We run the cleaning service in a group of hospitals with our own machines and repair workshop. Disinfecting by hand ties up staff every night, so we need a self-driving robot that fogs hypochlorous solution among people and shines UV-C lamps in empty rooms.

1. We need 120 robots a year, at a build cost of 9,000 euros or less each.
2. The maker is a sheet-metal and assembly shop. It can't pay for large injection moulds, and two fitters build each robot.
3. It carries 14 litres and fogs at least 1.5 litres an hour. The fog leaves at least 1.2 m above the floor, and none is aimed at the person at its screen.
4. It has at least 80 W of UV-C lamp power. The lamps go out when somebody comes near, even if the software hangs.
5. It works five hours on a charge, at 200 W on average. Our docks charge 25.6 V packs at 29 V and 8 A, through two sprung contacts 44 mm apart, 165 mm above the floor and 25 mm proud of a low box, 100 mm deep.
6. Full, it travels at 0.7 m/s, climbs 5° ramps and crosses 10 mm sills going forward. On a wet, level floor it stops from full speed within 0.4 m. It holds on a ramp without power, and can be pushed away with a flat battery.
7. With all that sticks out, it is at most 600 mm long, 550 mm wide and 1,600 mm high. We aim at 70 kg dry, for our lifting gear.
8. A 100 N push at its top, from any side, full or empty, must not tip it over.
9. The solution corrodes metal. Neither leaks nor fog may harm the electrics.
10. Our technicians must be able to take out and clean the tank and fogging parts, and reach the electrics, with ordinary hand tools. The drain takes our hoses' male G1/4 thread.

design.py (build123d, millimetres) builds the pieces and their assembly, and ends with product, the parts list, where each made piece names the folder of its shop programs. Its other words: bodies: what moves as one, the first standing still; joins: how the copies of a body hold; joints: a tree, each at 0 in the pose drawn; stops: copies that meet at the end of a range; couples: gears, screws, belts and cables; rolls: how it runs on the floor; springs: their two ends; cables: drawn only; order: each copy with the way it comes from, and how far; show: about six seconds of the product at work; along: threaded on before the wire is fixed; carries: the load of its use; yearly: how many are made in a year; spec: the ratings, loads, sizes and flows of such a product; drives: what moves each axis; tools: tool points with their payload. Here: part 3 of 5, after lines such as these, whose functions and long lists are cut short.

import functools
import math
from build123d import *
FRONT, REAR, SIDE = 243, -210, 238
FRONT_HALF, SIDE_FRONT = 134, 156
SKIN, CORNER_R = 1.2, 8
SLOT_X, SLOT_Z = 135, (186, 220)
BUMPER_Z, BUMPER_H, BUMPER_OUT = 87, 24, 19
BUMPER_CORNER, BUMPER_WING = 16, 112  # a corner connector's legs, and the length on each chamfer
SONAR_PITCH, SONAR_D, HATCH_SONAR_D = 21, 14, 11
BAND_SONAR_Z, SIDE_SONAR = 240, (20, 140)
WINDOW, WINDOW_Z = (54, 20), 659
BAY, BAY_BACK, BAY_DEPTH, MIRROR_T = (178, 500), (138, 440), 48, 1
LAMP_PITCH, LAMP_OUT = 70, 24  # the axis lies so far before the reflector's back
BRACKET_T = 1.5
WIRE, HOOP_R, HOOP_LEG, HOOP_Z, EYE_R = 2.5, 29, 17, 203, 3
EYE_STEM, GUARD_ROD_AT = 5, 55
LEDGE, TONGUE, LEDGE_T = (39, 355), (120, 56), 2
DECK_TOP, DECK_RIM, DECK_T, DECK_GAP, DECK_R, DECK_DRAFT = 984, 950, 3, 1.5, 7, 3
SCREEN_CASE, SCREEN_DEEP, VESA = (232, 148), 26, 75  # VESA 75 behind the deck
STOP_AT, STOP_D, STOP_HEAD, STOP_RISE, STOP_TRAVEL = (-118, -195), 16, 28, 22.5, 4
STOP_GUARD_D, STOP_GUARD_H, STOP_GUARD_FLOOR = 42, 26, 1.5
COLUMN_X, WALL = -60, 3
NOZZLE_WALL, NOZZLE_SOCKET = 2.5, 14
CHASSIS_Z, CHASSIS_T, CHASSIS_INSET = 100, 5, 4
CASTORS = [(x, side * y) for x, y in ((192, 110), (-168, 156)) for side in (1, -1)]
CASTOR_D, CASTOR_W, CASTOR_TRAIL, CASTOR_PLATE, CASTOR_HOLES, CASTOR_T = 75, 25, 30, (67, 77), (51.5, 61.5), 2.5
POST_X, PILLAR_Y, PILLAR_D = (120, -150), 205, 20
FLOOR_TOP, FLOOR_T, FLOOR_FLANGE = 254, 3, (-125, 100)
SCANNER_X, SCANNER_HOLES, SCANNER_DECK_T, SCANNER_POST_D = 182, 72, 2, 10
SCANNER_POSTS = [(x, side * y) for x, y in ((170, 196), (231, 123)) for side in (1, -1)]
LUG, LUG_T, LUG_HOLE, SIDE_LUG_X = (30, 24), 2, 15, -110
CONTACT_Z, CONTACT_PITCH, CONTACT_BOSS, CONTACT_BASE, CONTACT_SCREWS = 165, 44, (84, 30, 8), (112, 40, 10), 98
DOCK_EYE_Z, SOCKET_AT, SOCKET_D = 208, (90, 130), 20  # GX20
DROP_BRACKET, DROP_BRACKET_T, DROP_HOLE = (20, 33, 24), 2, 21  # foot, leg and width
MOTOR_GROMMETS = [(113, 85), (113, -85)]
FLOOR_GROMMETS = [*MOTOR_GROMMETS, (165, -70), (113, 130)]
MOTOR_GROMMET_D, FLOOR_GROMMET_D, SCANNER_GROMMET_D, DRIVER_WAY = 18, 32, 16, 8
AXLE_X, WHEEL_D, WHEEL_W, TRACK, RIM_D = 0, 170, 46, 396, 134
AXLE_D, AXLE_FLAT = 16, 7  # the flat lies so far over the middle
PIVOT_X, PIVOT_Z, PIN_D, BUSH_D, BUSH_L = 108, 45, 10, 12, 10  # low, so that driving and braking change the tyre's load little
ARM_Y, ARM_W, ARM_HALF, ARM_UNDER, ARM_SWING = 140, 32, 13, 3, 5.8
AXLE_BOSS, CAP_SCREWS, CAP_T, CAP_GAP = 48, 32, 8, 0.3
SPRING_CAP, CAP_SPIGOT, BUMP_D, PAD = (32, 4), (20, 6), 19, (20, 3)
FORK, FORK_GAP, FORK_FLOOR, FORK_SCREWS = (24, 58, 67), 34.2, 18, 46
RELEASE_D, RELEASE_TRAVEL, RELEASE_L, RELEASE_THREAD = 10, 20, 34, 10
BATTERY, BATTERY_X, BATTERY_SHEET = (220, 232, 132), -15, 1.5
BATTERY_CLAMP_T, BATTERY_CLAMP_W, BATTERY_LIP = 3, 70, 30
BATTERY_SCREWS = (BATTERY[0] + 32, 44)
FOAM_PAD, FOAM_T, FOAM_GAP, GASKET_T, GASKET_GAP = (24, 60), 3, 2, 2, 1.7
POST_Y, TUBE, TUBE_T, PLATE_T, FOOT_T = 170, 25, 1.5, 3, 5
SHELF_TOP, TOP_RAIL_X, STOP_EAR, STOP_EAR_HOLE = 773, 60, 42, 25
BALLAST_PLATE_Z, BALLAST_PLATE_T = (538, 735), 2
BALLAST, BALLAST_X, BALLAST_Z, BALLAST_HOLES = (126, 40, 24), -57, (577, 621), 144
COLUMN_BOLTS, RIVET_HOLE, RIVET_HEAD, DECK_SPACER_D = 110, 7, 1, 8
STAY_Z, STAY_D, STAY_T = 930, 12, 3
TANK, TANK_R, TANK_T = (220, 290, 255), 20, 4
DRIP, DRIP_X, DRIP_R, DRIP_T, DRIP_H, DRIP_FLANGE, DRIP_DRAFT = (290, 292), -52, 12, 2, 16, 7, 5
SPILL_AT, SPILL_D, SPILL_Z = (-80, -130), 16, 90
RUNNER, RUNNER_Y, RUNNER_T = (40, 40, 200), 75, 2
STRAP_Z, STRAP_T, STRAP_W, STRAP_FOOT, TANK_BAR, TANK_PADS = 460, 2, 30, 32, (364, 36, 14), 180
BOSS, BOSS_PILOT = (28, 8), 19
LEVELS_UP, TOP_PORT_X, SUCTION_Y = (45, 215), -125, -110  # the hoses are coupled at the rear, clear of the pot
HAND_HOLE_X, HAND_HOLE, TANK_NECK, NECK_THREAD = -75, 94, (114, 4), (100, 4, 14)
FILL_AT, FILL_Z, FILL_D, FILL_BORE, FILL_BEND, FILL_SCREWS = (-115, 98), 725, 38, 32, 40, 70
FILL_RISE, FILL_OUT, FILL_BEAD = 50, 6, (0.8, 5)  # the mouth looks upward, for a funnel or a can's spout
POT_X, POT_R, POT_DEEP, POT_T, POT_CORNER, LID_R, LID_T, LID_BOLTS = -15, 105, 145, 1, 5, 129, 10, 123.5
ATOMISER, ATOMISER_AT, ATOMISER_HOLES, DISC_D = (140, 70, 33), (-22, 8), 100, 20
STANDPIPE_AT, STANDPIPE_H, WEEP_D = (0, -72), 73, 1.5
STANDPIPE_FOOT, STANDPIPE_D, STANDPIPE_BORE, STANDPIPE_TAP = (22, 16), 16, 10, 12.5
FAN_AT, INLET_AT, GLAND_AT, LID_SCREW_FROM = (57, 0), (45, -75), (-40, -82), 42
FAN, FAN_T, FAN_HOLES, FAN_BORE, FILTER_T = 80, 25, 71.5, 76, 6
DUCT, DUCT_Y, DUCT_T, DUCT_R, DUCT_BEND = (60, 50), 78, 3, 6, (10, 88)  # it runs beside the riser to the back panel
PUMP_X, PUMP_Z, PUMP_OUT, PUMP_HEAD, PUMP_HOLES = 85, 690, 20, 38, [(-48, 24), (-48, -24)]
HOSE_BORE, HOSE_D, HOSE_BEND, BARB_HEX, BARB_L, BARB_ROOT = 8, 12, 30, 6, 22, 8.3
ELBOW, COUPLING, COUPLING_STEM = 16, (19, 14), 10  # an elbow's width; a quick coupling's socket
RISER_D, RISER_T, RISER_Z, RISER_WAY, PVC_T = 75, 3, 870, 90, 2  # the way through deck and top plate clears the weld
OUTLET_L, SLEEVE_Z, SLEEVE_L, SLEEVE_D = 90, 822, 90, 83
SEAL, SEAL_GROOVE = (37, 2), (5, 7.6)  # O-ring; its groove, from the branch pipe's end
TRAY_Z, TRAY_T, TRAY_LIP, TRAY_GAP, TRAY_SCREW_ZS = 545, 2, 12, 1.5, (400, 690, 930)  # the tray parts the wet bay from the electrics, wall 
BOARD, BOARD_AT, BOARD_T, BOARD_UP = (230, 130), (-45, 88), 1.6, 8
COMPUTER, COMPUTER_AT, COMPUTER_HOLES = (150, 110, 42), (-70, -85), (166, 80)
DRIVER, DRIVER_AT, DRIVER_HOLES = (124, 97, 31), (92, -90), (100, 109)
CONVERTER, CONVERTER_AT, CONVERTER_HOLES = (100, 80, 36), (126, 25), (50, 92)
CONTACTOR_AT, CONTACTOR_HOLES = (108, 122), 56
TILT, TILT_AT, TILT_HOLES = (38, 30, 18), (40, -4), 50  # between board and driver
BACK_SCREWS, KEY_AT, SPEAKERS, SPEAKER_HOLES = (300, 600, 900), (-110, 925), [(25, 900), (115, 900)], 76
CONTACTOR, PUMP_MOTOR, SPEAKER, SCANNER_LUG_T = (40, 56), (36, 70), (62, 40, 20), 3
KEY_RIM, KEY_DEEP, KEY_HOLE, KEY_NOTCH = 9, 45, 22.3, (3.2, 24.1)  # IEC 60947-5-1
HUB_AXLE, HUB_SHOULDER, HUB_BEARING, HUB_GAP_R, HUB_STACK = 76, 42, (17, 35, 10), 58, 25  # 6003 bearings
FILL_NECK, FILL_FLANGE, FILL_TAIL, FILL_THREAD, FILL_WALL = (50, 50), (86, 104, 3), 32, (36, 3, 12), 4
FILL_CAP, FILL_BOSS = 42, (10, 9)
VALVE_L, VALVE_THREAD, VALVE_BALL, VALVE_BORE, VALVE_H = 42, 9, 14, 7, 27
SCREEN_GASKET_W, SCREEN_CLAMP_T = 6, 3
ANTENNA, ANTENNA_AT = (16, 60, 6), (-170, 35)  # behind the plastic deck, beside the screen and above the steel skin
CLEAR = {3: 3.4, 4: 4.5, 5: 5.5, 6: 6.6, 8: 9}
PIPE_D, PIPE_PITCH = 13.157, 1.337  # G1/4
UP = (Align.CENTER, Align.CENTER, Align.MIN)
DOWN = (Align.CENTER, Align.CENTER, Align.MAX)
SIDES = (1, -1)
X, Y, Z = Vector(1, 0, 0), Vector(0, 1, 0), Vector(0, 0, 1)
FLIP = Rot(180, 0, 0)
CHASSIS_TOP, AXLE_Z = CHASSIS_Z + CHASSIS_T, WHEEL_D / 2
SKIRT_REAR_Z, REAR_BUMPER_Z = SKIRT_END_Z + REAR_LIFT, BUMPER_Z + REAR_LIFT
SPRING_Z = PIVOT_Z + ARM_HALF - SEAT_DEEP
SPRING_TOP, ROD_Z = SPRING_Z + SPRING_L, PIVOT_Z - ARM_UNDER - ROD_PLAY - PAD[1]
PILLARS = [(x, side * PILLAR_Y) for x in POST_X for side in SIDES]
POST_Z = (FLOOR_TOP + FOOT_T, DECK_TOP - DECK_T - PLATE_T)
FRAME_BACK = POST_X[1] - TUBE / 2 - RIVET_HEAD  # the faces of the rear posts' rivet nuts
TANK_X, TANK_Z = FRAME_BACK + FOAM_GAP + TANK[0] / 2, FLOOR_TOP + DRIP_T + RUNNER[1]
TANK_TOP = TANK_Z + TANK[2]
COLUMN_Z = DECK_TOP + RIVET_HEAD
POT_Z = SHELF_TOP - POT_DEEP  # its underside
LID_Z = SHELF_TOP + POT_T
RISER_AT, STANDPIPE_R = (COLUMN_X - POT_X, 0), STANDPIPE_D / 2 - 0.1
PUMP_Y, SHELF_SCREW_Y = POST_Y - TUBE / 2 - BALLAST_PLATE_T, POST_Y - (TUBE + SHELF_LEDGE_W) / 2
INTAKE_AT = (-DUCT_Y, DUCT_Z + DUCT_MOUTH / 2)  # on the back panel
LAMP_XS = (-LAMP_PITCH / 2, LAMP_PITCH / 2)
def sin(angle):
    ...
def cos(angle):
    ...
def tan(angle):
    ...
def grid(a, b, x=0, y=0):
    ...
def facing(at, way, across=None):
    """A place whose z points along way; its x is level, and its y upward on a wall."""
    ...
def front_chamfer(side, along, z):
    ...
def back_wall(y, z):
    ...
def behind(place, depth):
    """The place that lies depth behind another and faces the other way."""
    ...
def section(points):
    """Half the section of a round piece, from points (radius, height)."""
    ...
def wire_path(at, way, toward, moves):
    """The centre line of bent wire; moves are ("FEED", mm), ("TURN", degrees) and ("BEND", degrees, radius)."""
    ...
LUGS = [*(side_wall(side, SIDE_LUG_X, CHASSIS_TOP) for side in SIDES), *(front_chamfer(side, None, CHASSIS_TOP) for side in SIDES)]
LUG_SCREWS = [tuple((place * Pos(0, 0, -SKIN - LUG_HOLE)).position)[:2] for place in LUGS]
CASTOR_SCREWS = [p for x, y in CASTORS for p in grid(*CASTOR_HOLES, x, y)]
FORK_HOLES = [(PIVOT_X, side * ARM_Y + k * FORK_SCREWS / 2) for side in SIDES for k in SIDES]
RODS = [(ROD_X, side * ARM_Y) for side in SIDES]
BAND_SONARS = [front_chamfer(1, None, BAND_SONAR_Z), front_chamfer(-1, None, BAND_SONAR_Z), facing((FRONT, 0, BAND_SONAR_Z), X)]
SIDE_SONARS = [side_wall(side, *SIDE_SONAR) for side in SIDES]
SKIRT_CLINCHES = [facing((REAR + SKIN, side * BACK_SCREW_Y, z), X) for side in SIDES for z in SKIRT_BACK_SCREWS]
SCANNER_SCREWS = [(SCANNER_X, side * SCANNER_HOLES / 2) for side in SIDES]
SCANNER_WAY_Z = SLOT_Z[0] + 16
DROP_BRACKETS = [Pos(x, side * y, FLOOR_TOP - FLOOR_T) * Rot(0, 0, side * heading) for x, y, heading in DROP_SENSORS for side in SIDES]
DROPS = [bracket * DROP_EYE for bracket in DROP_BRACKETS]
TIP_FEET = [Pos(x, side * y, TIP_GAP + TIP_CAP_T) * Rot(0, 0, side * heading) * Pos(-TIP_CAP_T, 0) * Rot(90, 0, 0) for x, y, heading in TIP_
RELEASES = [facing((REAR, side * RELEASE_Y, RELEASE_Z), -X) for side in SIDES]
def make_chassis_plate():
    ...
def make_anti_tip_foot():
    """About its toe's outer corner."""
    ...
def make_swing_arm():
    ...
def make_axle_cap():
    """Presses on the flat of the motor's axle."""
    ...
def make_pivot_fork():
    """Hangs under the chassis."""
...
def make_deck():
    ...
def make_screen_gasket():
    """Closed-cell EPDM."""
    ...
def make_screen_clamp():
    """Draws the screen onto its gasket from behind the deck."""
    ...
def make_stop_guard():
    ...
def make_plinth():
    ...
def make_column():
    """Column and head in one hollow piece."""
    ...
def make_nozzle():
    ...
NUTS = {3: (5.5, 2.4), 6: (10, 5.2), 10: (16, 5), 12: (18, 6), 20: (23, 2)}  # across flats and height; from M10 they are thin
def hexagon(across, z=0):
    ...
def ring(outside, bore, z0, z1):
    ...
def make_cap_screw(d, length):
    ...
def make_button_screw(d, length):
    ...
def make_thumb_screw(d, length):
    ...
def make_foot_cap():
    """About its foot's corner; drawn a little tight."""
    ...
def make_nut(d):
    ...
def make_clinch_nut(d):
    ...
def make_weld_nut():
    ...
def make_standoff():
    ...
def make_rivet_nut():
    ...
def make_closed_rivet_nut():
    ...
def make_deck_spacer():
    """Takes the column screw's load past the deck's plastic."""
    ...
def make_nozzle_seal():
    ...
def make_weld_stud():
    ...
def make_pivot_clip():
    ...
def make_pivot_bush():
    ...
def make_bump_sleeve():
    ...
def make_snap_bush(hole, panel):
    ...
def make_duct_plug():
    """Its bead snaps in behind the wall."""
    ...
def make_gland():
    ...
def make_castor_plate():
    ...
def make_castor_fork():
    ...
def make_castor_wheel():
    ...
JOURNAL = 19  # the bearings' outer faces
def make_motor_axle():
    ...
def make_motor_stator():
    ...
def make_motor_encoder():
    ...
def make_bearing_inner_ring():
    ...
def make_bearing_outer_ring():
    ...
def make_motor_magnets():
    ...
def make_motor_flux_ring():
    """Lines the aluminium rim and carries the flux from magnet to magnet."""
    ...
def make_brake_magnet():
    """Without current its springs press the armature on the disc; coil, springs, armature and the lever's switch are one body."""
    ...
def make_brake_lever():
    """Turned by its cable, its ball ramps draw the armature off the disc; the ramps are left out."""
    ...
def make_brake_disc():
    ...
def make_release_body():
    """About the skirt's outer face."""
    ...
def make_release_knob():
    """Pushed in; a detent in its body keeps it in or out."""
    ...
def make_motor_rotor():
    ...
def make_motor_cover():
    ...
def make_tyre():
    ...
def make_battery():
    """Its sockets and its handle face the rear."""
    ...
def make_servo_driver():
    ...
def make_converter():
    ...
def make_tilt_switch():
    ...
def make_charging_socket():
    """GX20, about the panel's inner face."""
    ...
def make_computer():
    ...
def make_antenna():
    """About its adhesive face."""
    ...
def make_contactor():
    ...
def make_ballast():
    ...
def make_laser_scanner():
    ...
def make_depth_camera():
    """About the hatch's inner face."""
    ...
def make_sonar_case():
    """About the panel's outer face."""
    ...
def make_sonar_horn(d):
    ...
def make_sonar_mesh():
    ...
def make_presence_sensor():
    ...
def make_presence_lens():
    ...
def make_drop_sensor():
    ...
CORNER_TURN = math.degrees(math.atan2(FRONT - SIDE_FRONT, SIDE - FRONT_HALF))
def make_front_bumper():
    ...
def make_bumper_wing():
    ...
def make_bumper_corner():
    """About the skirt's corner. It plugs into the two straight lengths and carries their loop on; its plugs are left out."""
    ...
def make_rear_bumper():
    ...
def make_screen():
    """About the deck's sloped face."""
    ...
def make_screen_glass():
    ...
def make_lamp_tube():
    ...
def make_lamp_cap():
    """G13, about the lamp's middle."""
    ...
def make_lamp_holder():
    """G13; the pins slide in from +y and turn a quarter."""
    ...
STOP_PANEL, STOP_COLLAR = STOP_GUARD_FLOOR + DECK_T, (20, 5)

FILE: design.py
STOP_THREAD = STOP_PANEL + 6


def make_stop_body():
    with BuildPart() as body:
        Cylinder(STOP_COLLAR[0] / 2, STOP_COLLAR[1], align=UP)
        Cylinder(STOP_D / 2, STOP_THREAD, align=DOWN)
        with Locations((0, 0, -STOP_THREAD)):  # two closed contacts
            Box(12, 10, 20, align=DOWN)
        with Locations((0, 0, STOP_COLLAR[1])):
            Hole(6.65, STOP_TRAVEL + 1)
    return body.part


def make_stop_head():
    with BuildPart() as head:
        with Locations((0, 0, STOP_RISE)):
            Cylinder(STOP_HEAD / 2, 12, align=DOWN)
        fillet(head.edges().group_by(Axis.Z)[-1], 5)
        with Locations((0, 0, STOP_COLLAR[1] - 1)):
            Cylinder(6.5, STOP_RISE - STOP_COLLAR[1], align=UP)
    return head.part


def make_panel_nut(outside, thread):
    with BuildPart() as nut:
        add(ring(outside, thread, 0, 4))
        with PolarLocations(outside / 2, 12):
            Hole(0.8)
    return nut.part


def make_key_switch():
    with BuildPart() as switch:
        Cylinder(15, KEY_RIM, align=UP)
        chamfer(switch.edges().group_by(Axis.Z)[-1], 1.5)
        Cylinder(11, 16, align=DOWN)
        Cylinder(9.5, KEY_DEEP, align=DOWN)
        with Locations((0, KEY_NOTCH[1] - KEY_HOLE / 2 - 0.3)):  # the lug that stops it turning
            Box(KEY_NOTCH[0] - 0.4, 3, SKIN - 0.2, align=(Align.CENTER, Align.MAX, Align.MAX))
        with Locations((0, 0, KEY_RIM)):
            Hole(7.1, 15)
    return switch.part


def make_key_barrel():
    with BuildPart() as barrel:
        with Locations((0, 0, KEY_RIM)):
            Cylinder(7, 15, align=DOWN)
            Box(2, 8, 12, align=DOWN, mode=Mode.SUBTRACT)
    return barrel.part


def make_speaker():
    """About the back panel's outer face."""
    with BuildPart() as speaker:
        with BuildSketch(Plane.XY.offset(SKIN)):
            RectangleRounded(*SPEAKER[:2], 6)
        extrude(amount=SPEAKER[2])
        with BuildSketch(Plane.XY.offset(BOARD_UP)):
            SlotOverall(SPEAKER_HOLES + 10, 10)
            with GridLocations(SPEAKER_HOLES, 0, 2, 1):
                Circle(CLEAR[3] / 2, mode=Mode.SUBTRACT)
        extrude(amount=2)
        with Locations((0, 0, SKIN)):
            Cone(16, 6, 5, align=UP, mode=Mode.SUBTRACT)
    return speaker.part


# ---------------------------------------------------------------- wet parts

FITTING_L, FITTING_BORE = 12, 6
LANCE_D, LANCE_TIGHT, LANCE_L, LANCE_SEAT = 9, 0.08, GASKET_GAP + BOSS[1] + TANK[2] - TANK_T - 6, 4
SOCKET_TOP = BARB_HEX + COUPLING[1]


def barb(z):
    """A hose tail from z upward; its root stretches the hose by 4 %."""
    r, step = HOSE_BORE / 2, (BARB_L - 4) / 3
    teeth = [spot for k in range(3) for spot in ((r + 0.4, z + 4 + k * step), (r, z + 4 + (k + 1) * step))]
    return section([(0, z), (BARB_ROOT / 2, z), (BARB_ROOT / 2, z + 4), *teeth, (0, z + BARB_L)])


def plug():
    """A G1/4 thread under a hexagon."""
    with BuildPart() as part:
        extrude(hexagon(19), amount=BARB_HEX)
        Cylinder(PIPE_D / 2, FITTING_L, align=DOWN)
    return part.part


def elbow_root(z):
    """The root of the hose tail of an elbow that stands at a height; the tail points to +x."""
    return facing((ELBOW / 2, 0, z + ELBOW / 2), X)


def elbow(base, z):
    """An elbow on a base that ends at a height."""
    with BuildPart() as part:
        add(base)
        with Locations((0, 0, z)):
            Box(ELBOW, ELBOW - 3, ELBOW - 1, align=UP)
        revolve(elbow_root(z) * barb(0), Axis(elbow_root(z).position, X))
        with Locations((0, 0, z + (ELBOW + FITTING_BORE) / 2)):
            Cylinder(FITTING_BORE / 2, z + ELBOW + FITTING_L, align=DOWN, mode=Mode.SUBTRACT)  # blind, under the elbow's back
        with Locations(elbow_root(z) * Pos(0, 0, BARB_L)):
            Hole(FITTING_BORE / 2, BARB_L + ELBOW / 2)
    return part.part


def make_hose_fitting():
    return elbow(plug(), BARB_HEX)


def make_coupling_body():
    """Its thumb latch points to -x."""
    with BuildPart() as body:
        add(plug())
        Cylinder(COUPLING[0] / 2, SOCKET_TOP, align=UP)
        with Locations((0, 0, SOCKET_TOP)):
            Box(COUPLING[0] / 2 + 3, 10, 6, align=(Align.MAX, Align.CENTER, Align.MAX))
            CounterBoreHole(FITTING_BORE / 2, COUPLING_STEM / 2, COUPLING[1])
        with Locations((0, 0, -LANCE_SEAT)):
            Cylinder((LANCE_D - LANCE_TIGHT) / 2, FITTING_L, align=DOWN, mode=Mode.SUBTRACT)
    return body.part


def make_coupling_elbow():
    """Its O-ring and the latch's groove are left out."""
    return elbow(ring(COUPLING_STEM, FITTING_BORE, BARB_HEX, SOCKET_TOP), SOCKET_TOP)


def make_suction_lance():
    """Pressed into its coupling from below."""
    with BuildPart() as lance:
        add(ring(LANCE_D, FITTING_BORE, -LANCE_L, -LANCE_SEAT))
        add(ring(11, LANCE_D, -LANCE_L, 20 - LANCE_L))  # strainer
    return lance.part


def make_level_switch():
    with BuildPart() as switch:
        add(plug())
        Cylinder(5, BARB_HEX + 8, align=UP)
        Cylinder(5.5, 55, align=DOWN)
    return switch.part


def make_drain_valve():
    """Along z from its male shoulder; the stem points to +y."""
    ball = (0, 0, VALVE_L / 2 - VALVE_THREAD)
    with BuildPart() as valve:
        extrude(hexagon(20), amount=VALVE_L - VALVE_THREAD)
        Cylinder(PIPE_D / 2, VALVE_THREAD, align=DOWN)
        with Locations(facing(ball, Y)):
            Cylinder(5, VALVE_H - 10, align=UP)
            Sphere(VALVE_BALL / 2 + 0.1, mode=Mode.SUBTRACT)
            Cylinder(2.6, VALVE_H, align=UP, mode=Mode.SUBTRACT)
        with Locations((0, 0, VALVE_L - VALVE_THREAD)):
            CounterBoreHole(VALVE_BORE / 2, PIPE_D / 2, VALVE_THREAD)
    return valve.part


def make_drain_handle():
    """Shut."""
    ball = (0, 0, VALVE_L / 2 - VALVE_THREAD)
    with BuildPart() as handle:
        with Locations(facing(ball, Y)):
            Sphere(VALVE_BALL / 2)
            Cylinder(2.5, VALVE_H - 9, align=UP)
        with Locations(facing(ball, X)):
            Hole(VALVE_BORE / 2)
        with BuildSketch(Plane(facing(ball, Y)).offset(VALVE_H)):
            Circle(5)
            SlotOverall(24, 5.5)
        extrude(amount=-9.7)
    return handle.part


def make_pump():
    """About its head; the ports point along z, and the foot lies at +y."""
    d, long = PUMP_MOTOR
    with BuildPart() as pump:
        Box(24, PUMP_HEAD, PUMP_HEAD)
        fillet(pump.edges().filter_by(Axis.X), 5)
        with Locations(facing((-12, 0, 0), -X)):
            Cylinder(d / 2, long, align=UP)
        with Locations((PUMP_HOLES[0][0], PUMP_OUT, 0)):
            Box(20, 2, 2 * PUMP_HOLES[0][1] + 12, align=(Align.CENTER, Align.MAX, Align.CENTER))
            Box(20, PUMP_OUT, 16, align=(Align.CENTER, Align.MAX, Align.CENTER))
        for turn in (0, 180):
            revolve(Rot(turn, 0, 0) * barb(PUMP_HEAD / 2), Axis.Z)
        Hole(FITTING_BORE / 2)
        with Locations(*[facing((x, PUMP_OUT, z), Y) for x, z in PUMP_HOLES]):
            Hole(CLEAR[4] / 2, 2)
    return pump.part


def make_atomiser():
    with BuildPart() as atomiser:
        with BuildSketch():
            RectangleRounded(*ATOMISER[:2], 10)
        extrude(amount=ATOMISER[2])
        with Locations((0, 0, ATOMISER[2])):
            with GridLocations(40, 32, 3, 2):
                Hole(DISC_D / 2, 2)
            with Locations((ATOMISER[0] / 2 - 8, 0)):  # level probe
                Cylinder(3, 20, align=UP)
        with Locations(*[facing((k * ATOMISER_HOLES / 2, 0, 0), -Z) for k in SIDES]):
            Hole(2.5, 10)
    return atomiser.part


FAN_HUB, FAN_STRUT = 35, 3


def fan_plate(high):
    with BuildPart() as plate:
        with BuildSketch():
            RectangleRounded(FAN, FAN, 4)
            Circle(FAN_BORE / 2, mode=Mode.SUBTRACT)
            with GridLocations(FAN_HOLES, FAN_HOLES, 2, 2):
                Circle(CLEAR[4] / 2, mode=Mode.SUBTRACT)
        extrude(amount=high)
    return plate.part


def make_fan_frame():
    with BuildPart() as frame:
        add(fan_plate(FAN_T))
        Cylinder(FAN_HUB / 2, FAN_STRUT, align=UP)
        with PolarLocations(0, 2, angular_range=180):
            Box(FAN - 2, 4, FAN_STRUT, align=UP)
        Cylinder(4, FAN_T - 8, align=UP)  # bearing tube
    return frame.part


def make_fan_rotor():
    low, high = FAN_STRUT + 0.4, FAN_T - 0.5
    with BuildPart() as rotor:
        add(ring(FAN_HUB, 8.1, low, FAN_T - 8))
        with Locations((0, 0, high)):
            Cylinder(FAN_HUB / 2, high - FAN_T + 8, align=DOWN)
        with PolarLocations(FAN_HUB / 2 - 2, 7), Locations(Location((0, 0, (low + high) / 2), (50, 0, 0))):
            Box(FAN_BORE / 2 - FAN_HUB / 2, 20, 1.2, align=(Align.MIN, Align.CENTER, Align.CENTER))
    return rotor.part


def make_fan_filter():
    with BuildPart() as cassette:
        add(fan_plate(FILTER_T))
        with BuildSketch(Plane.XY.offset(FILTER_T)):
            with GridLocations(8, 0, 9, 1):
                Rectangle(2, FAN)
            Circle(FAN_BORE / 2 + 1, mode=Mode.INTERSECT)
        extrude(amount=-2)
    return cassette.part


# The neck's mouth, and the root of its hose tail
FILL_MOUTH = facing((0, 0, FILL_OUT), (0, sin(FILL_RISE), cos(FILL_RISE)), X)
FILL_ROOT = behind(FILL_MOUTH, FILL_NECK[1])


def make_filler_neck():
    """About the back panel's inner face; the upper half of the mouth lies in a pocket."""
    tail, (bead, long), (d, deep) = FILL_D + 0.6, FILL_BEAD, FILL_NECK
    with BuildPart() as neck:
        with Locations(FILL_MOUTH):
            Cylinder(d / 2, deep, align=UP)
        split(bisect_by=Plane.XY, keep=Keep.BOTTOM)
        with BuildSketch(), Locations((0, -FILL_DROP)):
            RectangleRounded(*FILL_FLANGE[:2], 30)
        extrude(amount=-FILL_FLANGE[2])
        with Locations((0, -FILL_DROP)), GridLocations(FILL_SCREWS, 0, 2, 1):
            Cylinder(FILL_BOSS[0] / 2, FILL_BOSS[1], align=DOWN)
            Hole(2)
        with Locations(FILL_MOUTH):
            Cylinder(d / 2, deep, align=DOWN)
            Cylinder(FILL_CAP / 2 + 1, deep, align=UP, mode=Mode.SUBTRACT)
            CounterBoreHole(FILL_BORE / 2, FILL_THREAD[0] / 2, FILL_THREAD[2] - 1)
        add(FILL_ROOT * ring(tail, FILL_BORE, 0, FILL_TAIL))
        add(FILL_ROOT * ring(tail + 2 * bead, tail - 1, FILL_TAIL - 2 - long, FILL_TAIL - 2))
    return neck.part


def make_filler_cap():
    with BuildPart() as cap:
        Cylinder(FILL_THREAD[0] / 2, FILL_THREAD[2] - 3, align=DOWN)
        Cylinder(FILL_CAP / 2, 3, align=UP)
        Box(FILL_THREAD[0], 5, 20, align=UP)
        with Locations((0, 10)):  # vent
            Hole(1)
    return cap.part


def make_tank_neck():
    bore, (flange, high), (d, _, long) = HAND_HOLE - 4, TANK_NECK, NECK_THREAD
    with BuildPart() as neck:
        add(ring(HAND_HOLE - 0.1, bore, -TANK_T, 0))
        add(ring(flange, bore, 0, high))
        add(ring(d, bore, high, high + long))
    return neck.part


def make_tank_lid():
    """About the neck's rim."""
    d, _, long = NECK_THREAD
    with BuildPart() as lid:
        add(ring(d + 8, d, 2 - long, 0))
        Cylinder(d / 2 + 4, 3, align=UP)
    return lid.part


def hose(path, bore=HOSE_BORE, d=HOSE_D):
    with BuildPart() as tube:
        with BuildSketch(Plane(path @ 0, z_dir=path % 0)):
            Circle(d / 2)
            Circle(bore / 2, mode=Mode.SUBTRACT)
        sweep(path=path)
    return tube.part


def laid_hose(*corners):
    """About its first end, along straights between corners."""
    with BuildLine() as path:
        FilletPolyline(*[corner - corners[0] for corner in corners], radius=HOSE_BEND)
    return hose(path.wire())


TANK_PLACE, POT_PLACE, LID_PLACE = Pos(TANK_X, 0, TANK_Z), Pos(POT_X, 0, POT_Z), Pos(POT_X, 0, LID_Z)
PUMP_PLACE = Pos(PUMP_X, PUMP_OUT - PUMP_Y, PUMP_Z) * FLIP
INLET_TURN = math.degrees(math.atan2(PUMP_PLACE.position.Y - INLET_AT[1], PUMP_X - POT_X - INLET_AT[0]))  # the lid's elbow looks at the pump
PORT_FACES = [*(TANK_PLACE * port * Pos(0, 0, BOSS[1]) for port in TANK_PORTS), LID_PLACE * Pos(*INLET_AT, LID_T) * Rot(0, 0, INLET_TURN), POT_PLACE * Pos(*STANDPIPE_AT, -STANDPIPE_FOOT[1]) * Rot(0, 180, 0)]
DRAIN, LOW_LEVEL, HIGH_LEVEL, *COUPLINGS, OVERFLOW = (face * Pos(0, 0, GASKET_GAP) for face in PORT_FACES)

# The roots of the hose tails: the couplings for suction, return and inlet, the pot's overflow, and the pump's lower and upper port
TAILS = [*(place * elbow_root(SOCKET_TOP) for place in COUPLINGS), OVERFLOW * elbow_root(BARB_HEX), *(PUMP_PLACE * turn * Pos(0, 0, PUMP_HEAD / 2) for turn in (Pos(), FLIP))]
SUCTION_END, RETURN_END, INLET_END, OVERFLOW_END, PUMP_IN, PUMP_OUTLET = (tail.position for tail in TAILS)
FILLER, FILL_FROM = facing((REAR, FILL_AT[1], FILL_Z), -X), TANK_TOP + SPIGOT_FLANGE[1]


def make_suction_hose():
    below = Vector(PUMP_IN.X, PUMP_IN.Y, SUCTION_END.Z)
    return laid_hose(SUCTION_END, Vector(0, SUCTION_Y, SUCTION_END.Z), below, PUMP_IN)


def make_delivery_hose():
    return laid_hose(PUMP_OUTLET, Vector(PUMP_OUTLET.X, PUMP_OUTLET.Y, INLET_END.Z), INLET_END)


def make_return_hose():
    """It falls all the way to the tank."""
    lead = X * (BARB_L + 6)
    return laid_hose(RETURN_END, RETURN_END + lead, OVERFLOW_END - lead, OVERFLOW_END)


def make_filler_hose():
    root, turn = (FILLER * FILL_ROOT).position, 90 - FILL_RISE
    run, lead = FILL_AT[0] - root.X, FILL_BEND * tan(turn / 2)
    moves = [("FEED", root.Z - run * tan(FILL_RISE) - lead - FILL_FROM), ("BEND", turn, FILL_BEND), ("FEED", run / cos(FILL_RISE) - lead - 2)]
    return hose(wire_path((0, 0, 0), Z, -X, moves), FILL_D, FILL_D + 2 * FILL_WALL)


def make_riser_sleeve():
    """With its clips slack it slides up the riser, and the mist chamber passes out beneath it."""
    return ring(SLEEVE_D, RISER_D - 0.6, 0, SLEEVE_L)


def make_hose_clip(d):
    worm = 5 if d < 20 else 8
    with BuildPart() as clip:
        add(ring(d + 1.2, d - 0.2, -worm / 2 - 0.5, worm / 2 + 0.5))
        with Locations(facing(((d + worm) / 2 + 0.2, 0, 0), Y)):  # the housing without its worm
            Cylinder(worm / 2, 2.5 * worm)
            Hole(worm / 2 - 0.7)
    return clip.part


# ---------------------------------------------------------------- places

def each(piece, places):
    return [place * piece for place in places]


def on_top(spots, z):
    return [Pos(x, y, z) for x, y in spots]


def beneath(spots, z):
    return [Pos(x, y, z) * FLIP for x, y in spots]


def within(places, inner):
    """Every inner place, given in the coordinates of each of the outer ones."""
    return [place * spot for place in places for spot in inner]


def sunk(places, depth):
    return [place * Pos(0, 0, -depth) for place in places]


def backs(places, depth):
    return [behind(place, depth) for place in places]


CASTOR_PLACES = on_top(CASTORS, CHASSIS_Z)
PIVOTS = [(PIVOT_X, side * ARM_Y) for side in SIDES]
WHEELS = [facing((AXLE_X, side * TRACK / 2, AXLE_Z), Y * side) for side in SIDES]
BEARINGS = within(WHEELS, [Pos(0, 0, -JOURNAL), Pos(0, 0, JOURNAL - HUB_BEARING[2])])
BUSHES = [facing((x, y + k * ARM_W / 2, PIVOT_Z), Y * k) for x, y in PIVOTS for k in SIDES]
PINS = [facing((PIVOT_X, side * (ARM_Y - FORK[1] / 2), PIVOT_Z), Y * side) for side in SIDES]
CAP_Z = AXLE_Z + AXLE_FLAT
CAP_HOLES = [(AXLE_X + k * CAP_SCREWS / 2, side * ARM_Y) for side in SIDES for k in SIDES]
BATTERY_Z = CHASSIS_TOP + BATTERY_SHEET
CONTACT_PLACE = back_wall(0, CONTACT_Z) * Pos(0, 0, -SKIN)
CONTACTS = [CONTACT_PLACE * Pos(k * CONTACT_PITCH / 2, 0, CONTACT_BOSS[2]) * FLIP for k in SIDES]
DOCK_EYE, SOCKET = back_wall(0, DOCK_EYE_Z), back_wall(0, 0) * Pos(*SOCKET_AT, -SKIN)
BASE_SONARS = [*BAND_SONARS, *SIDE_SONARS, back_wall(0, BAND_SONAR_Z)]
BASE_HORNS = [spot for place in BASE_SONARS for spot in pair(place)]
HATCH_HORNS = [spot for place in HATCH_SONARS for spot in pair(place)]
BUMPER_WINGS = [front_chamfer(side, BUMPER_CORNER + BUMPER_WING / 2, BUMPER_Z) for side in SIDES]
BATTERY_CLAMPS = [Pos(BATTERY_X, 0, BATTERY_Z) * Rot(0, 0, turn) for turn in (0, 180)]
BAR_PLACE = facing((FRAME_BACK, 0, STRAP_Z), -X)
FOAM_PADS = [BATTERY_CLAMPS[0] * Pos(FOAM_PAD[0] / 2 + 5 - BATTERY[0] / 2, 0, BATTERY[2] + FOAM_GAP) * FLIP, *(BAR_PLACE * Pos(k * TANK_PADS / 2, 0) * Rot(180, 0, 90) for k in SIDES)]

RAIL_ZS = (POST_Z[1] - TUBE / 2, SHELF_TOP - PLATE_T - TUBE / 2)
SIDE_RAILS = [Plane((POST_X[1] + TUBE / 2, side * POST_Y, z), -Z, X).location for z in RAIL_ZS for side in SIDES]
CROSS_RAILS = [Plane((x, -CROSS_L / 2, z), -Z, Y).location for x, z in ((POST_X[1], RAIL_ZS[0]), (TOP_RAIL_X, RAIL_ZS[0]), (POST_X[0], RAIL_ZS[1]))]
FEET = [Pos(x, side * POST_Y, FLOOR_TOP) * Rot(0, 0, 90 - 90 * side) for x in POST_X for side in SIDES]
BALLASTS = [facing((BALLAST_X, side * PUMP_Y, z), -Y * side) for side in SIDES for z in BALLAST_Z]
PLATE_NUTS = [facing((x, side * (PUMP_Y + BALLAST_PLATE_T), z), Y * side) for side, spots in zip(SIDES, (BALLAST_SCREWS, BALLAST_SCREWS + PUMP_SCREWS)) for x, z in spots]
TRAY_NUTS = [facing((POST_X[0] + TUBE / 2, side * POST_Y, z), X) for side in SIDES for z in TRAY_SCREW_ZS]
POST_NUTS = [facing((FRAME_BACK + RIVET_HEAD, side * POST_Y, z), -X) for z in (STRAP_Z, STAY_Z) for side in SIDES]
TRAY_PLACE = facing((POST_X[0] + TUBE / 2 + RIVET_HEAD, 0, TRAY_Z), X)

BOSSES = within([TANK_PLACE], TANK_PORTS)
FAN_PLACE = LID_PLACE * Pos(*FAN_AT, LID_T)
DUCT_PLACE = FAN_PLACE * Pos(0, 0, FAN_T)
CLIPS = sunk(TAILS, -BARB_L / 2)
FILLER_CLIPS = [Pos(*FILL_AT, FILL_FROM + 12) * Rot(0, 0, 180), FILLER * FILL_ROOT * Pos(0, 0, FILL_TAIL / 2) * Rot(0, 0, 180)]
SLEEVE_CLIPS = [Pos(COLUMN_X, 0, SLEEVE_Z + up) * Rot(0, 0, 180) for up in (13, SLEEVE_L - 13)]

LEDGES = [place * Pos(0, 0, -SKIN - LEDGE_T / 2) * Rot(0, 90 - 90 * side, 0) for place, side in zip(HATCH_SCREWS, SIDES)]
BAY_ENDS = [Rot(0, 0, 0), Rot(0, 0, 180)]
BRACKETS = within(BAYS, BAY_ENDS)
LAMPS = within(BAYS, [Pos(x, 0, LAMP_OUT - BAY_DEPTH) * Rot(-90, 0, 0) for x in LAMP_XS])
HOLDERS = within(BAYS, [end * Pos(x, HOLDER_Y, LAMP_OUT - BAY_DEPTH) * Rot(90, 0, 0) for end in BAY_ENDS for x in LAMP_XS])
GUARDS = within(BAYS, [Pos(x, 0, -BAY_DEPTH) for x in LAMP_XS])
ROD_R = HOOP_R - WIRE + 0.04
GUARD_RODS = [Pos(k * ROD_R * sin(GUARD_ROD_AT), 0, HOOP_LEG + 1 + ROD_R * cos(GUARD_ROD_AT)) * Rot(90, 0, 0) for k in SIDES]
STOP_PLACE = Pos(*STOP_AT, DECK_TOP + STOP_GUARD_FLOOR)
CLAMP_PLACE = SLOPE_PLACE * Pos(0, 0, -DECK_T) * FLIP
ANTENNA_PLACE = behind(SLOPE_PLACE * Pos(*ANTENNA_AT), DECK_T)
COLUMN_HOLES = grid(COLUMN_BOLTS, COLUMN_BOLTS, COLUMN_X)
NOZZLES = within([Pos(COLUMN_X, 0)], MOUTHS)
BACK_PLACE = back_wall(0, 0)
KEY_PLACE = BACK_PLACE * Pos(*KEY_AT)

if __name__ == "__main__":
    assembly = Compound(children=[
        Pos(0, 0, CHASSIS_Z) * make_chassis_plate(),  # Chassis plate-1
        *each(make_weld_nut(), on_top(CASTOR_SCREWS, CHASSIS_TOP)),  # Castor nut
        *each(make_anti_tip_foot(), TIP_FEET),  # Anti tip foot
        *each(make_foot_cap(), TIP_FEET),  # Foot cap
        *each(make_castor_plate(), CASTOR_PLACES),  # Castor plate
        *each(make_castor_fork(), CASTOR_PLACES),  # Castor fork
        *each(make_castor_wheel(), CASTOR_PLACES),  # Castor wheel
        *each(make_cap_screw(8, 16), beneath(CASTOR_SCREWS, CHASSIS_Z - CASTOR_T)),  # Castor screw
        *each(make_pivot_fork(), [Pos(PIVOT_X, side * ARM_Y, CHASSIS_Z) * Rot(0, 0, 90 - 90 * side) for side in SIDES]),  # Pivot fork
        *each(make_cap_screw(6, 16), on_top(FORK_HOLES, CHASSIS_TOP)),  # Fork screw
        *each(make_swing_arm(), on_top(PIVOTS, PIVOT_Z)),  # Swing arm
        *each(make_pivot_bush(), BUSHES),  # Pivot bush
        *each(make_pivot_pin(), PINS),  # Pivot pin
        *each(make_pivot_clip(), within(PINS, [Pos(0, 0, PIN_GROOVE[0]) * Rot(0, 0, 90)])),  # Pivot clip
        *each(make_motor_axle(), WHEELS),  # Hub motor axle
        *each(make_motor_stator(), WHEELS),  # Hub motor stator
        *each(make_motor_encoder(), WHEELS),  # Hub motor encoder
        *each(make_bearing_inner_ring(), BEARINGS),  # Hub bearing inner ring
        *each(make_bearing_outer_ring(), BEARINGS),  # Hub bearing outer ring

        *each(make_motor_magnets(), WHEELS),  # Hub motor magnets
        *each(make_motor_flux_ring(), WHEELS),  # Hub motor flux ring
        *each(make_brake_magnet(), WHEELS),  # Hub brake magnet
        *each(make_brake_lever(), WHEELS),  # Hub brake lever
        *each(make_brake_disc(), WHEELS),  # Hub brake disc
        *each(make_motor_rotor(), WHEELS),  # Hub motor rotor
        *each(make_motor_cover(), WHEELS),  # Hub motor cover
        *each(make_tyre(), WHEELS),  # Tyre
        *each(make_axle_cap(), on_top([(AXLE_X, y) for _, y in PIVOTS], CAP_Z)),  # Axle cap
        *each(make_cap_screw(6, 20), on_top(CAP_HOLES, CAP_Z + CAP_T)),  # Axle screw
        *each(make_guide_rod(), on_top(RODS, ROD_Z)),  # Guide rod
        *each(make_cap_screw(6, 20), on_top(RODS, CHASSIS_TOP)),  # Rod screw
        *each(make_rebound_pad(), on_top(RODS, ROD_Z)),  # Rebound pad
        *each(make_suspension_spring(), on_top(RODS, SPRING_Z)),  # Suspension spring
        *each(make_bump_sleeve(), on_top(RODS, SPRING_TOP - CAP_SPIGOT[1])),  # Bump sleeve
        *each(make_spring_cap(), on_top(RODS, SPRING_TOP)),  # Spring cap
        Pos(BATTERY_X, 0, CHASSIS_TOP) * make_battery_tray(),  # Battery tray-1
        Pos(BATTERY_X, 0, BATTERY_Z) * make_battery(),  # Battery-1
        *each(make_battery_clamp(), BATTERY_CLAMPS),  # Battery clamp
        *each(make_foam_pad(), FOAM_PADS),  # Foam pad
        *each(make_cap_screw(5, 10), on_top(grid(*BATTERY_SCREWS, BATTERY_X), BATTERY_Z + BATTERY_CLAMP_T)),  # Battery screw
        *each(make_snap_bush(MOTOR_GROMMET_D, CHASSIS_T), on_top(MOTOR_GROMMETS, CHASSIS_TOP)),  # Motor grommet
        *each(make_pillar(), on_top(PILLARS, CHASSIS_TOP)),  # Pillar
        *each(make_cap_screw(8, 20), beneath(PILLARS, CHASSIS_Z)),  # Pillar screw
        make_skirt(),  # Skirt-1
        *each(make_skirt_lug(), sunk(LUGS, SKIN)),  # Skirt lug
        *each(make_button_screw(5, 8), on_top(LUG_SCREWS, CHASSIS_TOP + LUG_T)),  # Lug screw
        *each(make_clinch_nut(4), SKIRT_CLINCHES),  # Skirt clinch nut
        *each(make_release_body(), RELEASES),  # Release body
        *each(make_release_knob(), RELEASES),  # Release knob
        *each(make_nut(RELEASE_D), backs(RELEASES, SKIN)),  # Release nut
        *each(make_scanner_post(), on_top(SCANNER_POSTS, CHASSIS_TOP)),  # Scanner post
        *each(make_cap_screw(5, 14), beneath(SCANNER_POSTS, CHASSIS_Z)),  # Post screw
        Pos(0, 0, SLOT_Z[0] - SCANNER_DECK_T) * make_scanner_deck(),  # Scanner deck-1
        facing((SLOT_X - SCANNER_DECK_T, 0, SCANNER_WAY_Z), -X) * make_snap_bush(SCANNER_GROMMET_D, SCANNER_DECK_T),  # Scanner grommet-1
        *each(make_button_screw(5, 10), on_top(SCANNER_POSTS, SLOT_Z[0])),  # Scanner deck screw
        Pos(SCANNER_X, 0, SLOT_Z[0]) * make_laser_scanner(),  # Laser scanner-1
        *each(make_clinch_nut(3), beneath(SCANNER_SCREWS, SLOT_Z[0] - SCANNER_DECK_T)),  # Scanner clinch nut
        *each(make_button_screw(3, 8), on_top(SCANNER_SCREWS, SLOT_Z[0] + SCANNER_LUG_T)),  # Scanner screw
        *each(make_sonar_case(), BASE_SONARS),  # Base sonar
        *each(make_sonar_horn(SONAR_D), BASE_HORNS),  # Base sonar horn
        *each(make_sonar_mesh(), BASE_HORNS),  # Base sonar mesh
        facing((FRONT, 0, BUMPER_Z), X) * make_front_bumper(),  # Front bumper-1
        *each(make_bumper_corner(), [Pos(FRONT, side * FRONT_HALF, BUMPER_Z) * Rot(0, 0, side * CORNER_TURN / 2) for side in SIDES]),  # Bumper corner
        *each(make_bumper_wing(), BUMPER_WINGS),  # Bumper wing
        back_wall(0, REAR_BUMPER_Z) * make_rear_bumper(),  # Rear bumper-1
        BACK_PLACE * make_skirt_back(),  # Skirt back-1
        *each(make_button_screw(4, 6), backs(SKIRT_CLINCHES, 2 * SKIN)),  # Skirt back screw
        CONTACT_PLACE * make_contact_block(),  # Contact block-1
        *each(make_button_screw(4, 10), [back_wall(k * CONTACT_SCREWS / 2, CONTACT_Z) for k in SIDES]),  # Contact block screw
        *each(make_charging_contact(), CONTACTS),  # Charging contact
        *each(make_nut(6), sunk(CONTACTS, -CONTACT_BOSS[2] - CONTACT_BASE[2])),  # Contact nut
        *each(make_nut(6), sunk(CONTACTS, -CONTACT_BOSS[2] - CONTACT_BASE[2] - NUTS[6][1])),  # Terminal nut
        DOCK_EYE * make_presence_sensor(),  # Dock receiver-1
        DOCK_EYE * make_presence_lens(),  # Dock receiver lens-1
        behind(DOCK_EYE, SKIN) * make_nut(12),  # Dock receiver nut-1
        SOCKET * make_charging_socket(),  # Charging socket-1
        SOCKET * Pos(0, 0, SKIN) * make_nut(SOCKET_D),  # Charging socket nut-1
        Pos(0, 0, FLOOR_TOP - FLOOR_T) * make_floor_plate(),  # Floor plate-1
        *each(make_drop_bracket(), DROP_BRACKETS),  # Drop bracket
        *each(make_drop_sensor(), DROPS),  # Drop sensor
        *each(make_nut(12), within(DROPS, [FLIP, Pos(0, 0, DROP_BRACKET_T)])),  # Drop sensor nut
        *each(make_snap_bush(FLOOR_GROMMET_D, FLOOR_T), on_top(FLOOR_GROMMETS, FLOOR_TOP)),  # Floor grommet
        *each(make_frame_foot(), FEET),  # Frame foot
        *each(make_cap_screw(8, 25), on_top(PILLARS, POST_Z[0])),  # Frame screw
        *each(make_front_post(), [Pos(POST_X[0], side * POST_Y, POST_Z[0]) for side in SIDES]),  # Front post
        *each(make_rear_post(), [Pos(POST_X[1], side * POST_Y, POST_Z[0]) * Rot(0, 0, 180) for side in SIDES]),  # Rear post
        *each(make_side_rail(), SIDE_RAILS),  # Side rail
        *each(make_cross_rail(), CROSS_RAILS),  # Cross rail
        *each(make_shelf_ledge(), on_top(SHELF_SCREWS, SHELF_TOP - 2 * PLATE_T)),  # Shelf ledge
        *each(make_clinch_nut(4), beneath(SHELF_SCREWS, SHELF_TOP - 2 * PLATE_T)),  # Ledge clinch nut
        Pos(POT_X, 0, SHELF_TOP - PLATE_T) * make_shelf(),  # Shelf-1
        *each(make_clinch_nut(4), within([Pos(POT_X, 0)], beneath(LID_SCREWS, SHELF_TOP - PLATE_T))),  # Shelf clinch nut
        *each(make_thumb_screw(4, 10), on_top(SHELF_SCREWS, SHELF_TOP)),  # Shelf screw
        Pos(COLUMN_X, 0, POST_Z[1]) * make_top_plate(),  # Top plate-1
        *each(make_ballast_plate(), [Plane.XZ.offset(-side * (PUMP_Y + BALLAST_PLATE_T / 2)).location for side in SIDES]),  # Ballast plate
        *each(make_clinch_nut(4), PLATE_NUTS),  # Plate clinch nut
        *each(make_rivet_nut(), TRAY_NUTS),  # Tray rivet nut
        *each(make_rivet_nut(), POST_NUTS),  # Post rivet nut
        Pos(DRIP_X, 0, FLOOR_TOP) * make_drip_tray(),  # Drip tray-1
        Pos(*SPILL_AT, SPILL_Z) * make_spill_pipe(),  # Spill pipe-1
        *each(make_tank_runner(), [facing((TANK_X, side * RUNNER_Y, TANK_Z - RUNNER[1] / 2), X) for side in SIDES]),  # Tank runner
        TANK_PLACE * make_tank(),  # Tank-1
        *each(make_tank_boss(), BOSSES),  # Tank boss
        TANK_PLACE * TANK_FILL * make_tank_spigot(),  # Tank spigot-1
        TANK_PLACE * TANK_HAND_HOLE * make_tank_neck(),  # Tank neck-1
        TANK_PLACE * TANK_HAND_HOLE * Pos(0, 0, TANK_NECK[1] + NECK_THREAD[2]) * make_tank_lid(),  # Tank lid-1
        facing((POST_X[1] + TUBE / 2, 0, STRAP_Z), X) * make_tank_strap(),  # Tank strap-1
        BAR_PLACE * make_tank_bar(),  # Tank bar-1
        *each(make_thumb_screw(5, 16), sunk(POST_NUTS[:2], -RIVET_HEAD - STRAP_T)),  # Tank bar screw
        *each(make_port_gasket(), PORT_FACES),  # Port gasket
        DRAIN * make_drain_valve(),  # Drain valve-1
        DRAIN * make_drain_handle(),  # Drain handle-1
        *each(make_level_switch(), [LOW_LEVEL, HIGH_LEVEL]),  # Level switch
        *each(make_coupling_body(), COUPLINGS),  # Coupling body
        *each(make_coupling_elbow(), COUPLINGS),  # Coupling elbow
        COUPLINGS[0] * make_suction_lance(),  # Suction lance-1
        OVERFLOW * make_hose_fitting(),  # Hose fitting-1
        PUMP_PLACE * make_pump(),  # Pump-1
        *each(make_button_screw(4, 8), [facing((x, 2 - PUMP_Y, z), Y) for x, z in PUMP_SCREWS]),  # Pump screw
        Pos(SUCTION_END) * make_suction_hose(),  # Suction hose-1
        Pos(PUMP_OUTLET) * make_delivery_hose(),  # Delivery hose-1
        Pos(RETURN_END) * make_return_hose(),  # Return hose-1
        *each(make_hose_clip(HOSE_D), CLIPS),  # Hose clip
        Pos(*FILL_AT, FILL_FROM) * make_filler_hose(),  # Filler hose-1
        *each(make_hose_clip(FILL_D + 2 * FILL_WALL), FILLER_CLIPS),  # Filler hose clip
        FILLER * make_filler_neck(),  # Filler neck-1
        FILLER * FILL_MOUTH * make_filler_cap(),  # Filler cap-1
        POT_PLACE * make_mist_pot(),  # Mist pot-1
        *each(make_atomiser_gasket(), within([POT_PLACE], on_top(ATOMISER_SCREWS, POT_T))),  # Atomiser gasket
        POT_PLACE * Pos(*ATOMISER_AT, POT_T + GASKET_GAP) * make_atomiser(),  # Atomiser-1
        *each(make_button_screw(5, 10), within([POT_PLACE], beneath(ATOMISER_SCREWS, 0))),  # Atomiser screw
        POT_PLACE * Pos(*STANDPIPE_AT) * make_standpipe(),  # Standpipe-1
        LID_PLACE * make_lid_gasket(),  # Lid gasket-1
        LID_PLACE * make_chamber_lid(),  # Chamber lid-1
        *each(make_thumb_screw(4, 16), within([LID_PLACE], on_top(LID_SCREWS, LID_T))),  # Lid screw
        LID_PLACE * Pos(*RISER_AT) * FLIP * make_baffle(),  # Baffle-1
        *each(make_button_screw(4, 10), within([LID_PLACE], beneath(BAFFLE_HOLES, -POT_T))),  # Baffle screw
        LID_PLACE * Pos(*RISER_AT) * make_lid_outlet(),  # Lid outlet-1
        Pos(COLUMN_X, 0, SLEEVE_Z) * make_riser_sleeve(),  # Riser sleeve-1
        *each(make_hose_clip(SLEEVE_D), SLEEVE_CLIPS),  # Sleeve clip
        LID_PLACE * Pos(*GLAND_AT, LID_T) * make_gland(),  # Cable gland-1
        FAN_PLACE * make_fan_frame(),  # Fan frame-1
        FAN_PLACE * make_fan_rotor(),  # Fan rotor-1
        DUCT_PLACE * make_air_duct(),  # Air duct-1
        *each(make_cap_screw(4, 35), within([DUCT_PLACE], on_top(FAN_SCREWS, DUCT_T))),  # Fan screw
        *each(make_duct_plug(), within([DUCT_PLACE], on_top(FAN_SCREWS, DUCT[1]))),  # Duct plug
        *each(make_ballast(), BALLASTS),  # Ballast
        *each(make_button_screw(4, 8), within(BALLASTS, on_top([(k * BALLAST_HOLES / 2, 0) for k in SIDES], 2))),  # Ballast screw
        TRAY_PLACE * make_electronics_tray(),  # Electronics tray-1
        *each(make_button_screw(5, 16), sunk(TRAY_NUTS, -RIVET_HEAD - TRAY_T)),  # Tray screw
        *each(make_clinch_nut(4), within([TRAY_PLACE], beneath(TRAY_CLINCHES, 0))),  # Tray clinch nut
        *each(make_snap_bush(FLOOR_GROMMET_D, TRAY_T), within([TRAY_PLACE], on_top(TRAY_WAYS, TRAY_T))),  # Tray grommet
        *each(make_standoff(), within([TRAY_PLACE], on_top(BOARD_POSTS, 0))),  # Board standoff
        TRAY_PLACE * Pos(*BOARD_AT, BOARD_UP) * make_control_board(),  # Control board-1
        *each(make_button_screw(3, 6), within([TRAY_PLACE], on_top(BOARD_POSTS, BOARD_UP + BOARD_T))),  # Board screw
        TRAY_PLACE * Pos(*COMPUTER_AT, TRAY_T) * make_computer(),  # Computer-1
        TRAY_PLACE * Pos(*CONTACTOR_AT, TRAY_T) * make_contactor(),  # Contactor-1
        TRAY_PLACE * Pos(*DRIVER_AT, TRAY_T) * make_servo_driver(),  # Servo driver-1
        TRAY_PLACE * Pos(*CONVERTER_AT, TRAY_T) * make_converter(),  # Converter-1
        TRAY_PLACE * Pos(*TILT_AT, TRAY_T) * make_tilt_switch(),  # Tilt switch-1
        *each(make_button_screw(4, 8), within([TRAY_PLACE], on_top(TRAY_CLINCHES, TRAY_T + 2))),  # Unit screw
        make_cabinet(),  # Cabinet-1
        *each(make_button_screw(3, 6), HEM),  # Hem screw
        *each(make_cabinet_stay(), backs(STAY_SCREWS, SKIN)),  # Cabinet stay
        *each(make_button_screw(5, 60), STAY_SCREWS),  # Stay screw
        *each(make_clinch_nut(4), CABINET_CLINCHES),  # Cabinet clinch nut
        *each(make_hatch_ledge(), LEDGES),  # Hatch ledge
        *each(make_clinch_nut(4), backs(HATCH_SCREWS, SKIN + LEDGE_T)),  # Hatch clinch nut
        *each(make_presence_sensor(), PRESENCE),  # Presence sensor
        *each(make_presence_lens(), PRESENCE),  # Presence lens
        *each(make_nut(12), backs(PRESENCE, SKIN)),  # Presence sensor nut
        *each(make_bay_frame(), BAYS),  # Bay frame
        *each(make_weld_stud(), within(BAYS, beneath(STUD_SPOTS, 0))),  # Bay stud
        *each(make_reflector(), BAYS),  # Reflector
        *each(make_nut(3), within(BAYS, beneath(STUD_SPOTS, -SKIN - MIRROR_T))),  # Bay nut
        *each(make_lamp_bracket(), BRACKETS),  # Lamp bracket
        *each(make_clinch_nut(3), within(BRACKETS, beneath([(x, EYE_Y) for x in EYE_XS], -BAY_DEPTH - MIRROR_T - BRACKET_T))),  # Bracket clinch nut
        *each(make_lamp_holder(), HOLDERS),  # Lamp holder
        *each(make_nut(10), backs(HOLDERS, BRACKET_T)),  # Holder nut
        *each(make_lamp_tube(), LAMPS),  # Lamp tube
        *each(make_lamp_cap(), within(LAMPS, [Pos(), FLIP])),  # Lamp cap
        *each(make_end_hoop(), within(GUARDS, [end * Pos(0, HOOP_Z) for end in BAY_ENDS])),  # End hoop
        *each(make_middle_hoop(), GUARDS),  # Middle hoop
        *each(make_guard_rod(), within(GUARDS, GUARD_RODS)),  # Guard rod
        *each(make_button_screw(3, 8), within(GUARDS, on_top(grid(2 * (HOOP_R - EYE_R), 2 * EYE_Y), WIRE))),  # Guard screw
        make_hatch(),  # Hatch-1
        HATCH_SCREWS[2] * Pos(0, 0, -SKIN) * make_hatch_tongue(),  # Hatch tongue-1
        *each(make_button_screw(4, 6), HATCH_SCREWS),  # Hatch screw
        facing((FRONT - SKIN, 0, WINDOW_Z), X) * make_depth_camera(),  # Depth camera-1
        *each(make_sonar_case(), HATCH_SONARS),  # Hatch sonar
        *each(make_sonar_horn(HATCH_SONAR_D), HATCH_HORNS),  # Hatch sonar horn
        BACK_PLACE * make_back_panel(),  # Back panel-1
        behind(BACK_PLACE * Pos(*INTAKE_AT), SKIN) * make_intake_gasket(),  # Intake gasket-1
        BACK_PLACE * Pos(*INTAKE_AT) * make_fan_filter(),  # Fan filter-1

        *each(make_clinch_nut(4), within([BACK_PLACE], beneath(FILTER_SCREWS, -SKIN))),  # Filter clinch nut
        *each(make_button_screw(4, 10), within([BACK_PLACE], on_top(FILTER_SCREWS, FILTER_T))),  # Filter screw
        *each(make_button_screw(4, 6), backs(CABINET_CLINCHES, 2 * SKIN)),  # Back screw
        *each(make_button_screw(4, 10), within([BACK_PLACE], on_top(FILL_HOLES, 0))),  # Filler screw
        KEY_PLACE * make_key_switch(),  # Key switch-1
        KEY_PLACE * make_key_barrel(),  # Key barrel-1
        behind(KEY_PLACE, SKIN) * make_panel_nut(29, 22),  # Key switch nut-1
        *each(make_standoff(), within([BACK_PLACE], beneath(BACK_STANDOFFS, 0))),  # Speaker standoff
        *each(make_speaker(), within([BACK_PLACE], beneath(SPEAKERS, 0))),  # Speaker
        *each(make_button_screw(3, 6), within([BACK_PLACE], beneath(BACK_STANDOFFS, -BOARD_UP - 2))),  # Speaker screw
        make_deck(),  # Deck-1
        SLOPE_PLACE * make_screen_gasket(),  # Screen gasket-1
        SLOPE_PLACE * make_screen(),  # Screen-1
        SLOPE_PLACE * make_screen_glass(),  # Screen glass-1
        CLAMP_PLACE * make_screen_clamp(),  # Screen clamp-1
        *each(make_button_screw(4, 10), within([CLAMP_PLACE], on_top(grid(VESA, VESA), SCREEN_DEEP - DECK_T + SCREEN_CLAMP_T))),  # Screen screw
        ANTENNA_PLACE * make_antenna(),  # Antenna-1
        Pos(*STOP_AT, DECK_TOP) * make_stop_guard(),  # Stop guard-1
        STOP_PLACE * make_stop_body(),  # Stop button body-1
        STOP_PLACE * make_stop_head(),  # Stop button head-1
        behind(STOP_PLACE, STOP_PANEL) * make_panel_nut(21, STOP_D),  # Stop button nut-1
        Pos(COLUMN_X, 0) * make_plinth(),  # Plinth-1
        Pos(COLUMN_X, 0) * make_column(),  # Column-1
        *each(make_closed_rivet_nut(), beneath(COLUMN_HOLES, COLUMN_Z)),  # Column rivet nut
        *each(make_deck_spacer(), on_top(COLUMN_HOLES, DECK_TOP - DECK_T)),  # Deck spacer
        *each(make_cap_screw(5, 20), beneath(COLUMN_HOLES, POST_Z[1])),  # Column screw
        Pos(COLUMN_X, 0, RISER_Z) * make_riser(),  # Riser-1
        *each(make_branch_pipe(), sunk(NOZZLES, NOZZLE_WALL)),  # Branch pipe
        *each(make_nozzle_seal(), sunk(NOZZLES, NOZZLE_WALL + sum(SEAL_GROOVE) / 2)),  # Nozzle seal
        *each(make_nozzle(), NOZZLES),  # Nozzle
    ])


# ---------------------------------------------------------------- product

def copies(name, *numbers):
    """Copies by their numbers."""
    return [f"{name}-{n}" for n in numbers]


def every(name, count):
    return copies(name, *range(1, count + 1))


def share(name, index, count):
    """The copies that belong to the index-th of several like units, each of which has count."""
    return copies(name, *range((index - 1) * count + 1, index * count + 1))


def xyz(vector):
    return [round(v, 4) + 0.0 for v in vector]


def normal(place):
    return Plane(place).z_dir


def made(name, material, finish, **more):
    return {name: {"folder": name.lower().replace(" ", "_"), "material": material, "finish": finish, **more}}


def bought(name, what, finish=None, material=None, grams=None, **more):
    known = {"finish": finish, "material": material, "grams": grams}
    return {name: {"bought": what, **{key: value for key, value in known.items() if value}, **more}}


def thread(male, d, pitch, z0, z1, x=0, y=0):
    return {"male": male, "d": d, "pitch": pitch, "from": [x, y, z0], "to": [x, y, z1]}


def put(names, way, travel):
    return {"put": [names] if isinstance(names, str) else names, "from": xyz(way), "travel": travel}


def first(name):
    return {"put": [name]}


def moved_in(names, *path):
    return {"put": [names] if isinstance(names, str) else names, "path": [xyz(move) for move in path]}


def group(name, *steps):
    return {"group": name, "steps": list(steps)}


def aside(name, parts, way):
    """A piece whose nuts or pad are fitted on the bench; it goes in as "@" and its name in lower case."""
    return group(name.lower(), first(name), put(parts, way, 10))


def joined(these, those, how):
    """Each of the first copies to its share of the second, which are as many or fewer."""
    those = [those] if isinstance(those, str) else those
    return [[a, those[k * len(those) // len(these)], how] for k, a in enumerate(these)]


STEEL, SHEET_STEEL, STAINLESS, ACID_PROOF = "mild steel S235", "steel DC01", "stainless steel 304", "stainless steel 316"
ALUMINIUM, SHEET_ALUMINIUM, RUBBER = "aluminium 6061-T6", "aluminium 5052-H32", "rubber EPDM"
WHITE, BLACK, ZINC = "#e9e8e2 paint", "#17171a paint", "zinc steel"
HUB_MOTOR = "servo hub motor 170 x 46, 24 V 150 W, 5.5 N m, with a spring-applied brake of 6 N m and its hand-release lever with switch, 4096-line encoder, Hall sensors, thermistor, two 6003 bearings"
RELEASE_UNIT = "pull knob with detent and Bowden cable, 20 mm travel, M10 x 1 panel mount"
COUPLING_UNIT = "quick coupling G1/4 with thumb latch and swivel elbow for 8 mm hose, PP and EPDM"
EDGE_UNIT = "safety edge switch 24 x 19, straight, {} long, self-adhesive, normally closed, 5 V".format
CASTOR = "swivel castor, top plate 77 x 67, 75 x 25 polyurethane, 100 high, 75 kg"
SONAR, HATCH_SONAR_UNIT = "ultrasonic ranger 5 V 0.1 W, 14 mm transducers, RS-485", "ultrasonic ranger 5 V 0.1 W, 11 mm transducers, RS-485"
PRESENCE_UNIT, LAMP = "presence sensor M12, infrared, 5 V 0.05 W, normally closed", "UV-C lamp T8 G13, 437 mm, 25 W, 254 nm"
VALVE, FAN_UNIT = "mini ball valve G1/4, PVDF, male to female, T handle", "waterproof axial fan 80 x 80 x 25, brushless motor 24 V 2.4 W, 64 m3/h"
SCREEN_UNIT, STOP_UNIT = "panel touchscreen 10.1 inch, 24 V 6 W, VESA 75", "emergency stop button 16 mm, 28 mm head, twist release, 2 NC, 3 A"
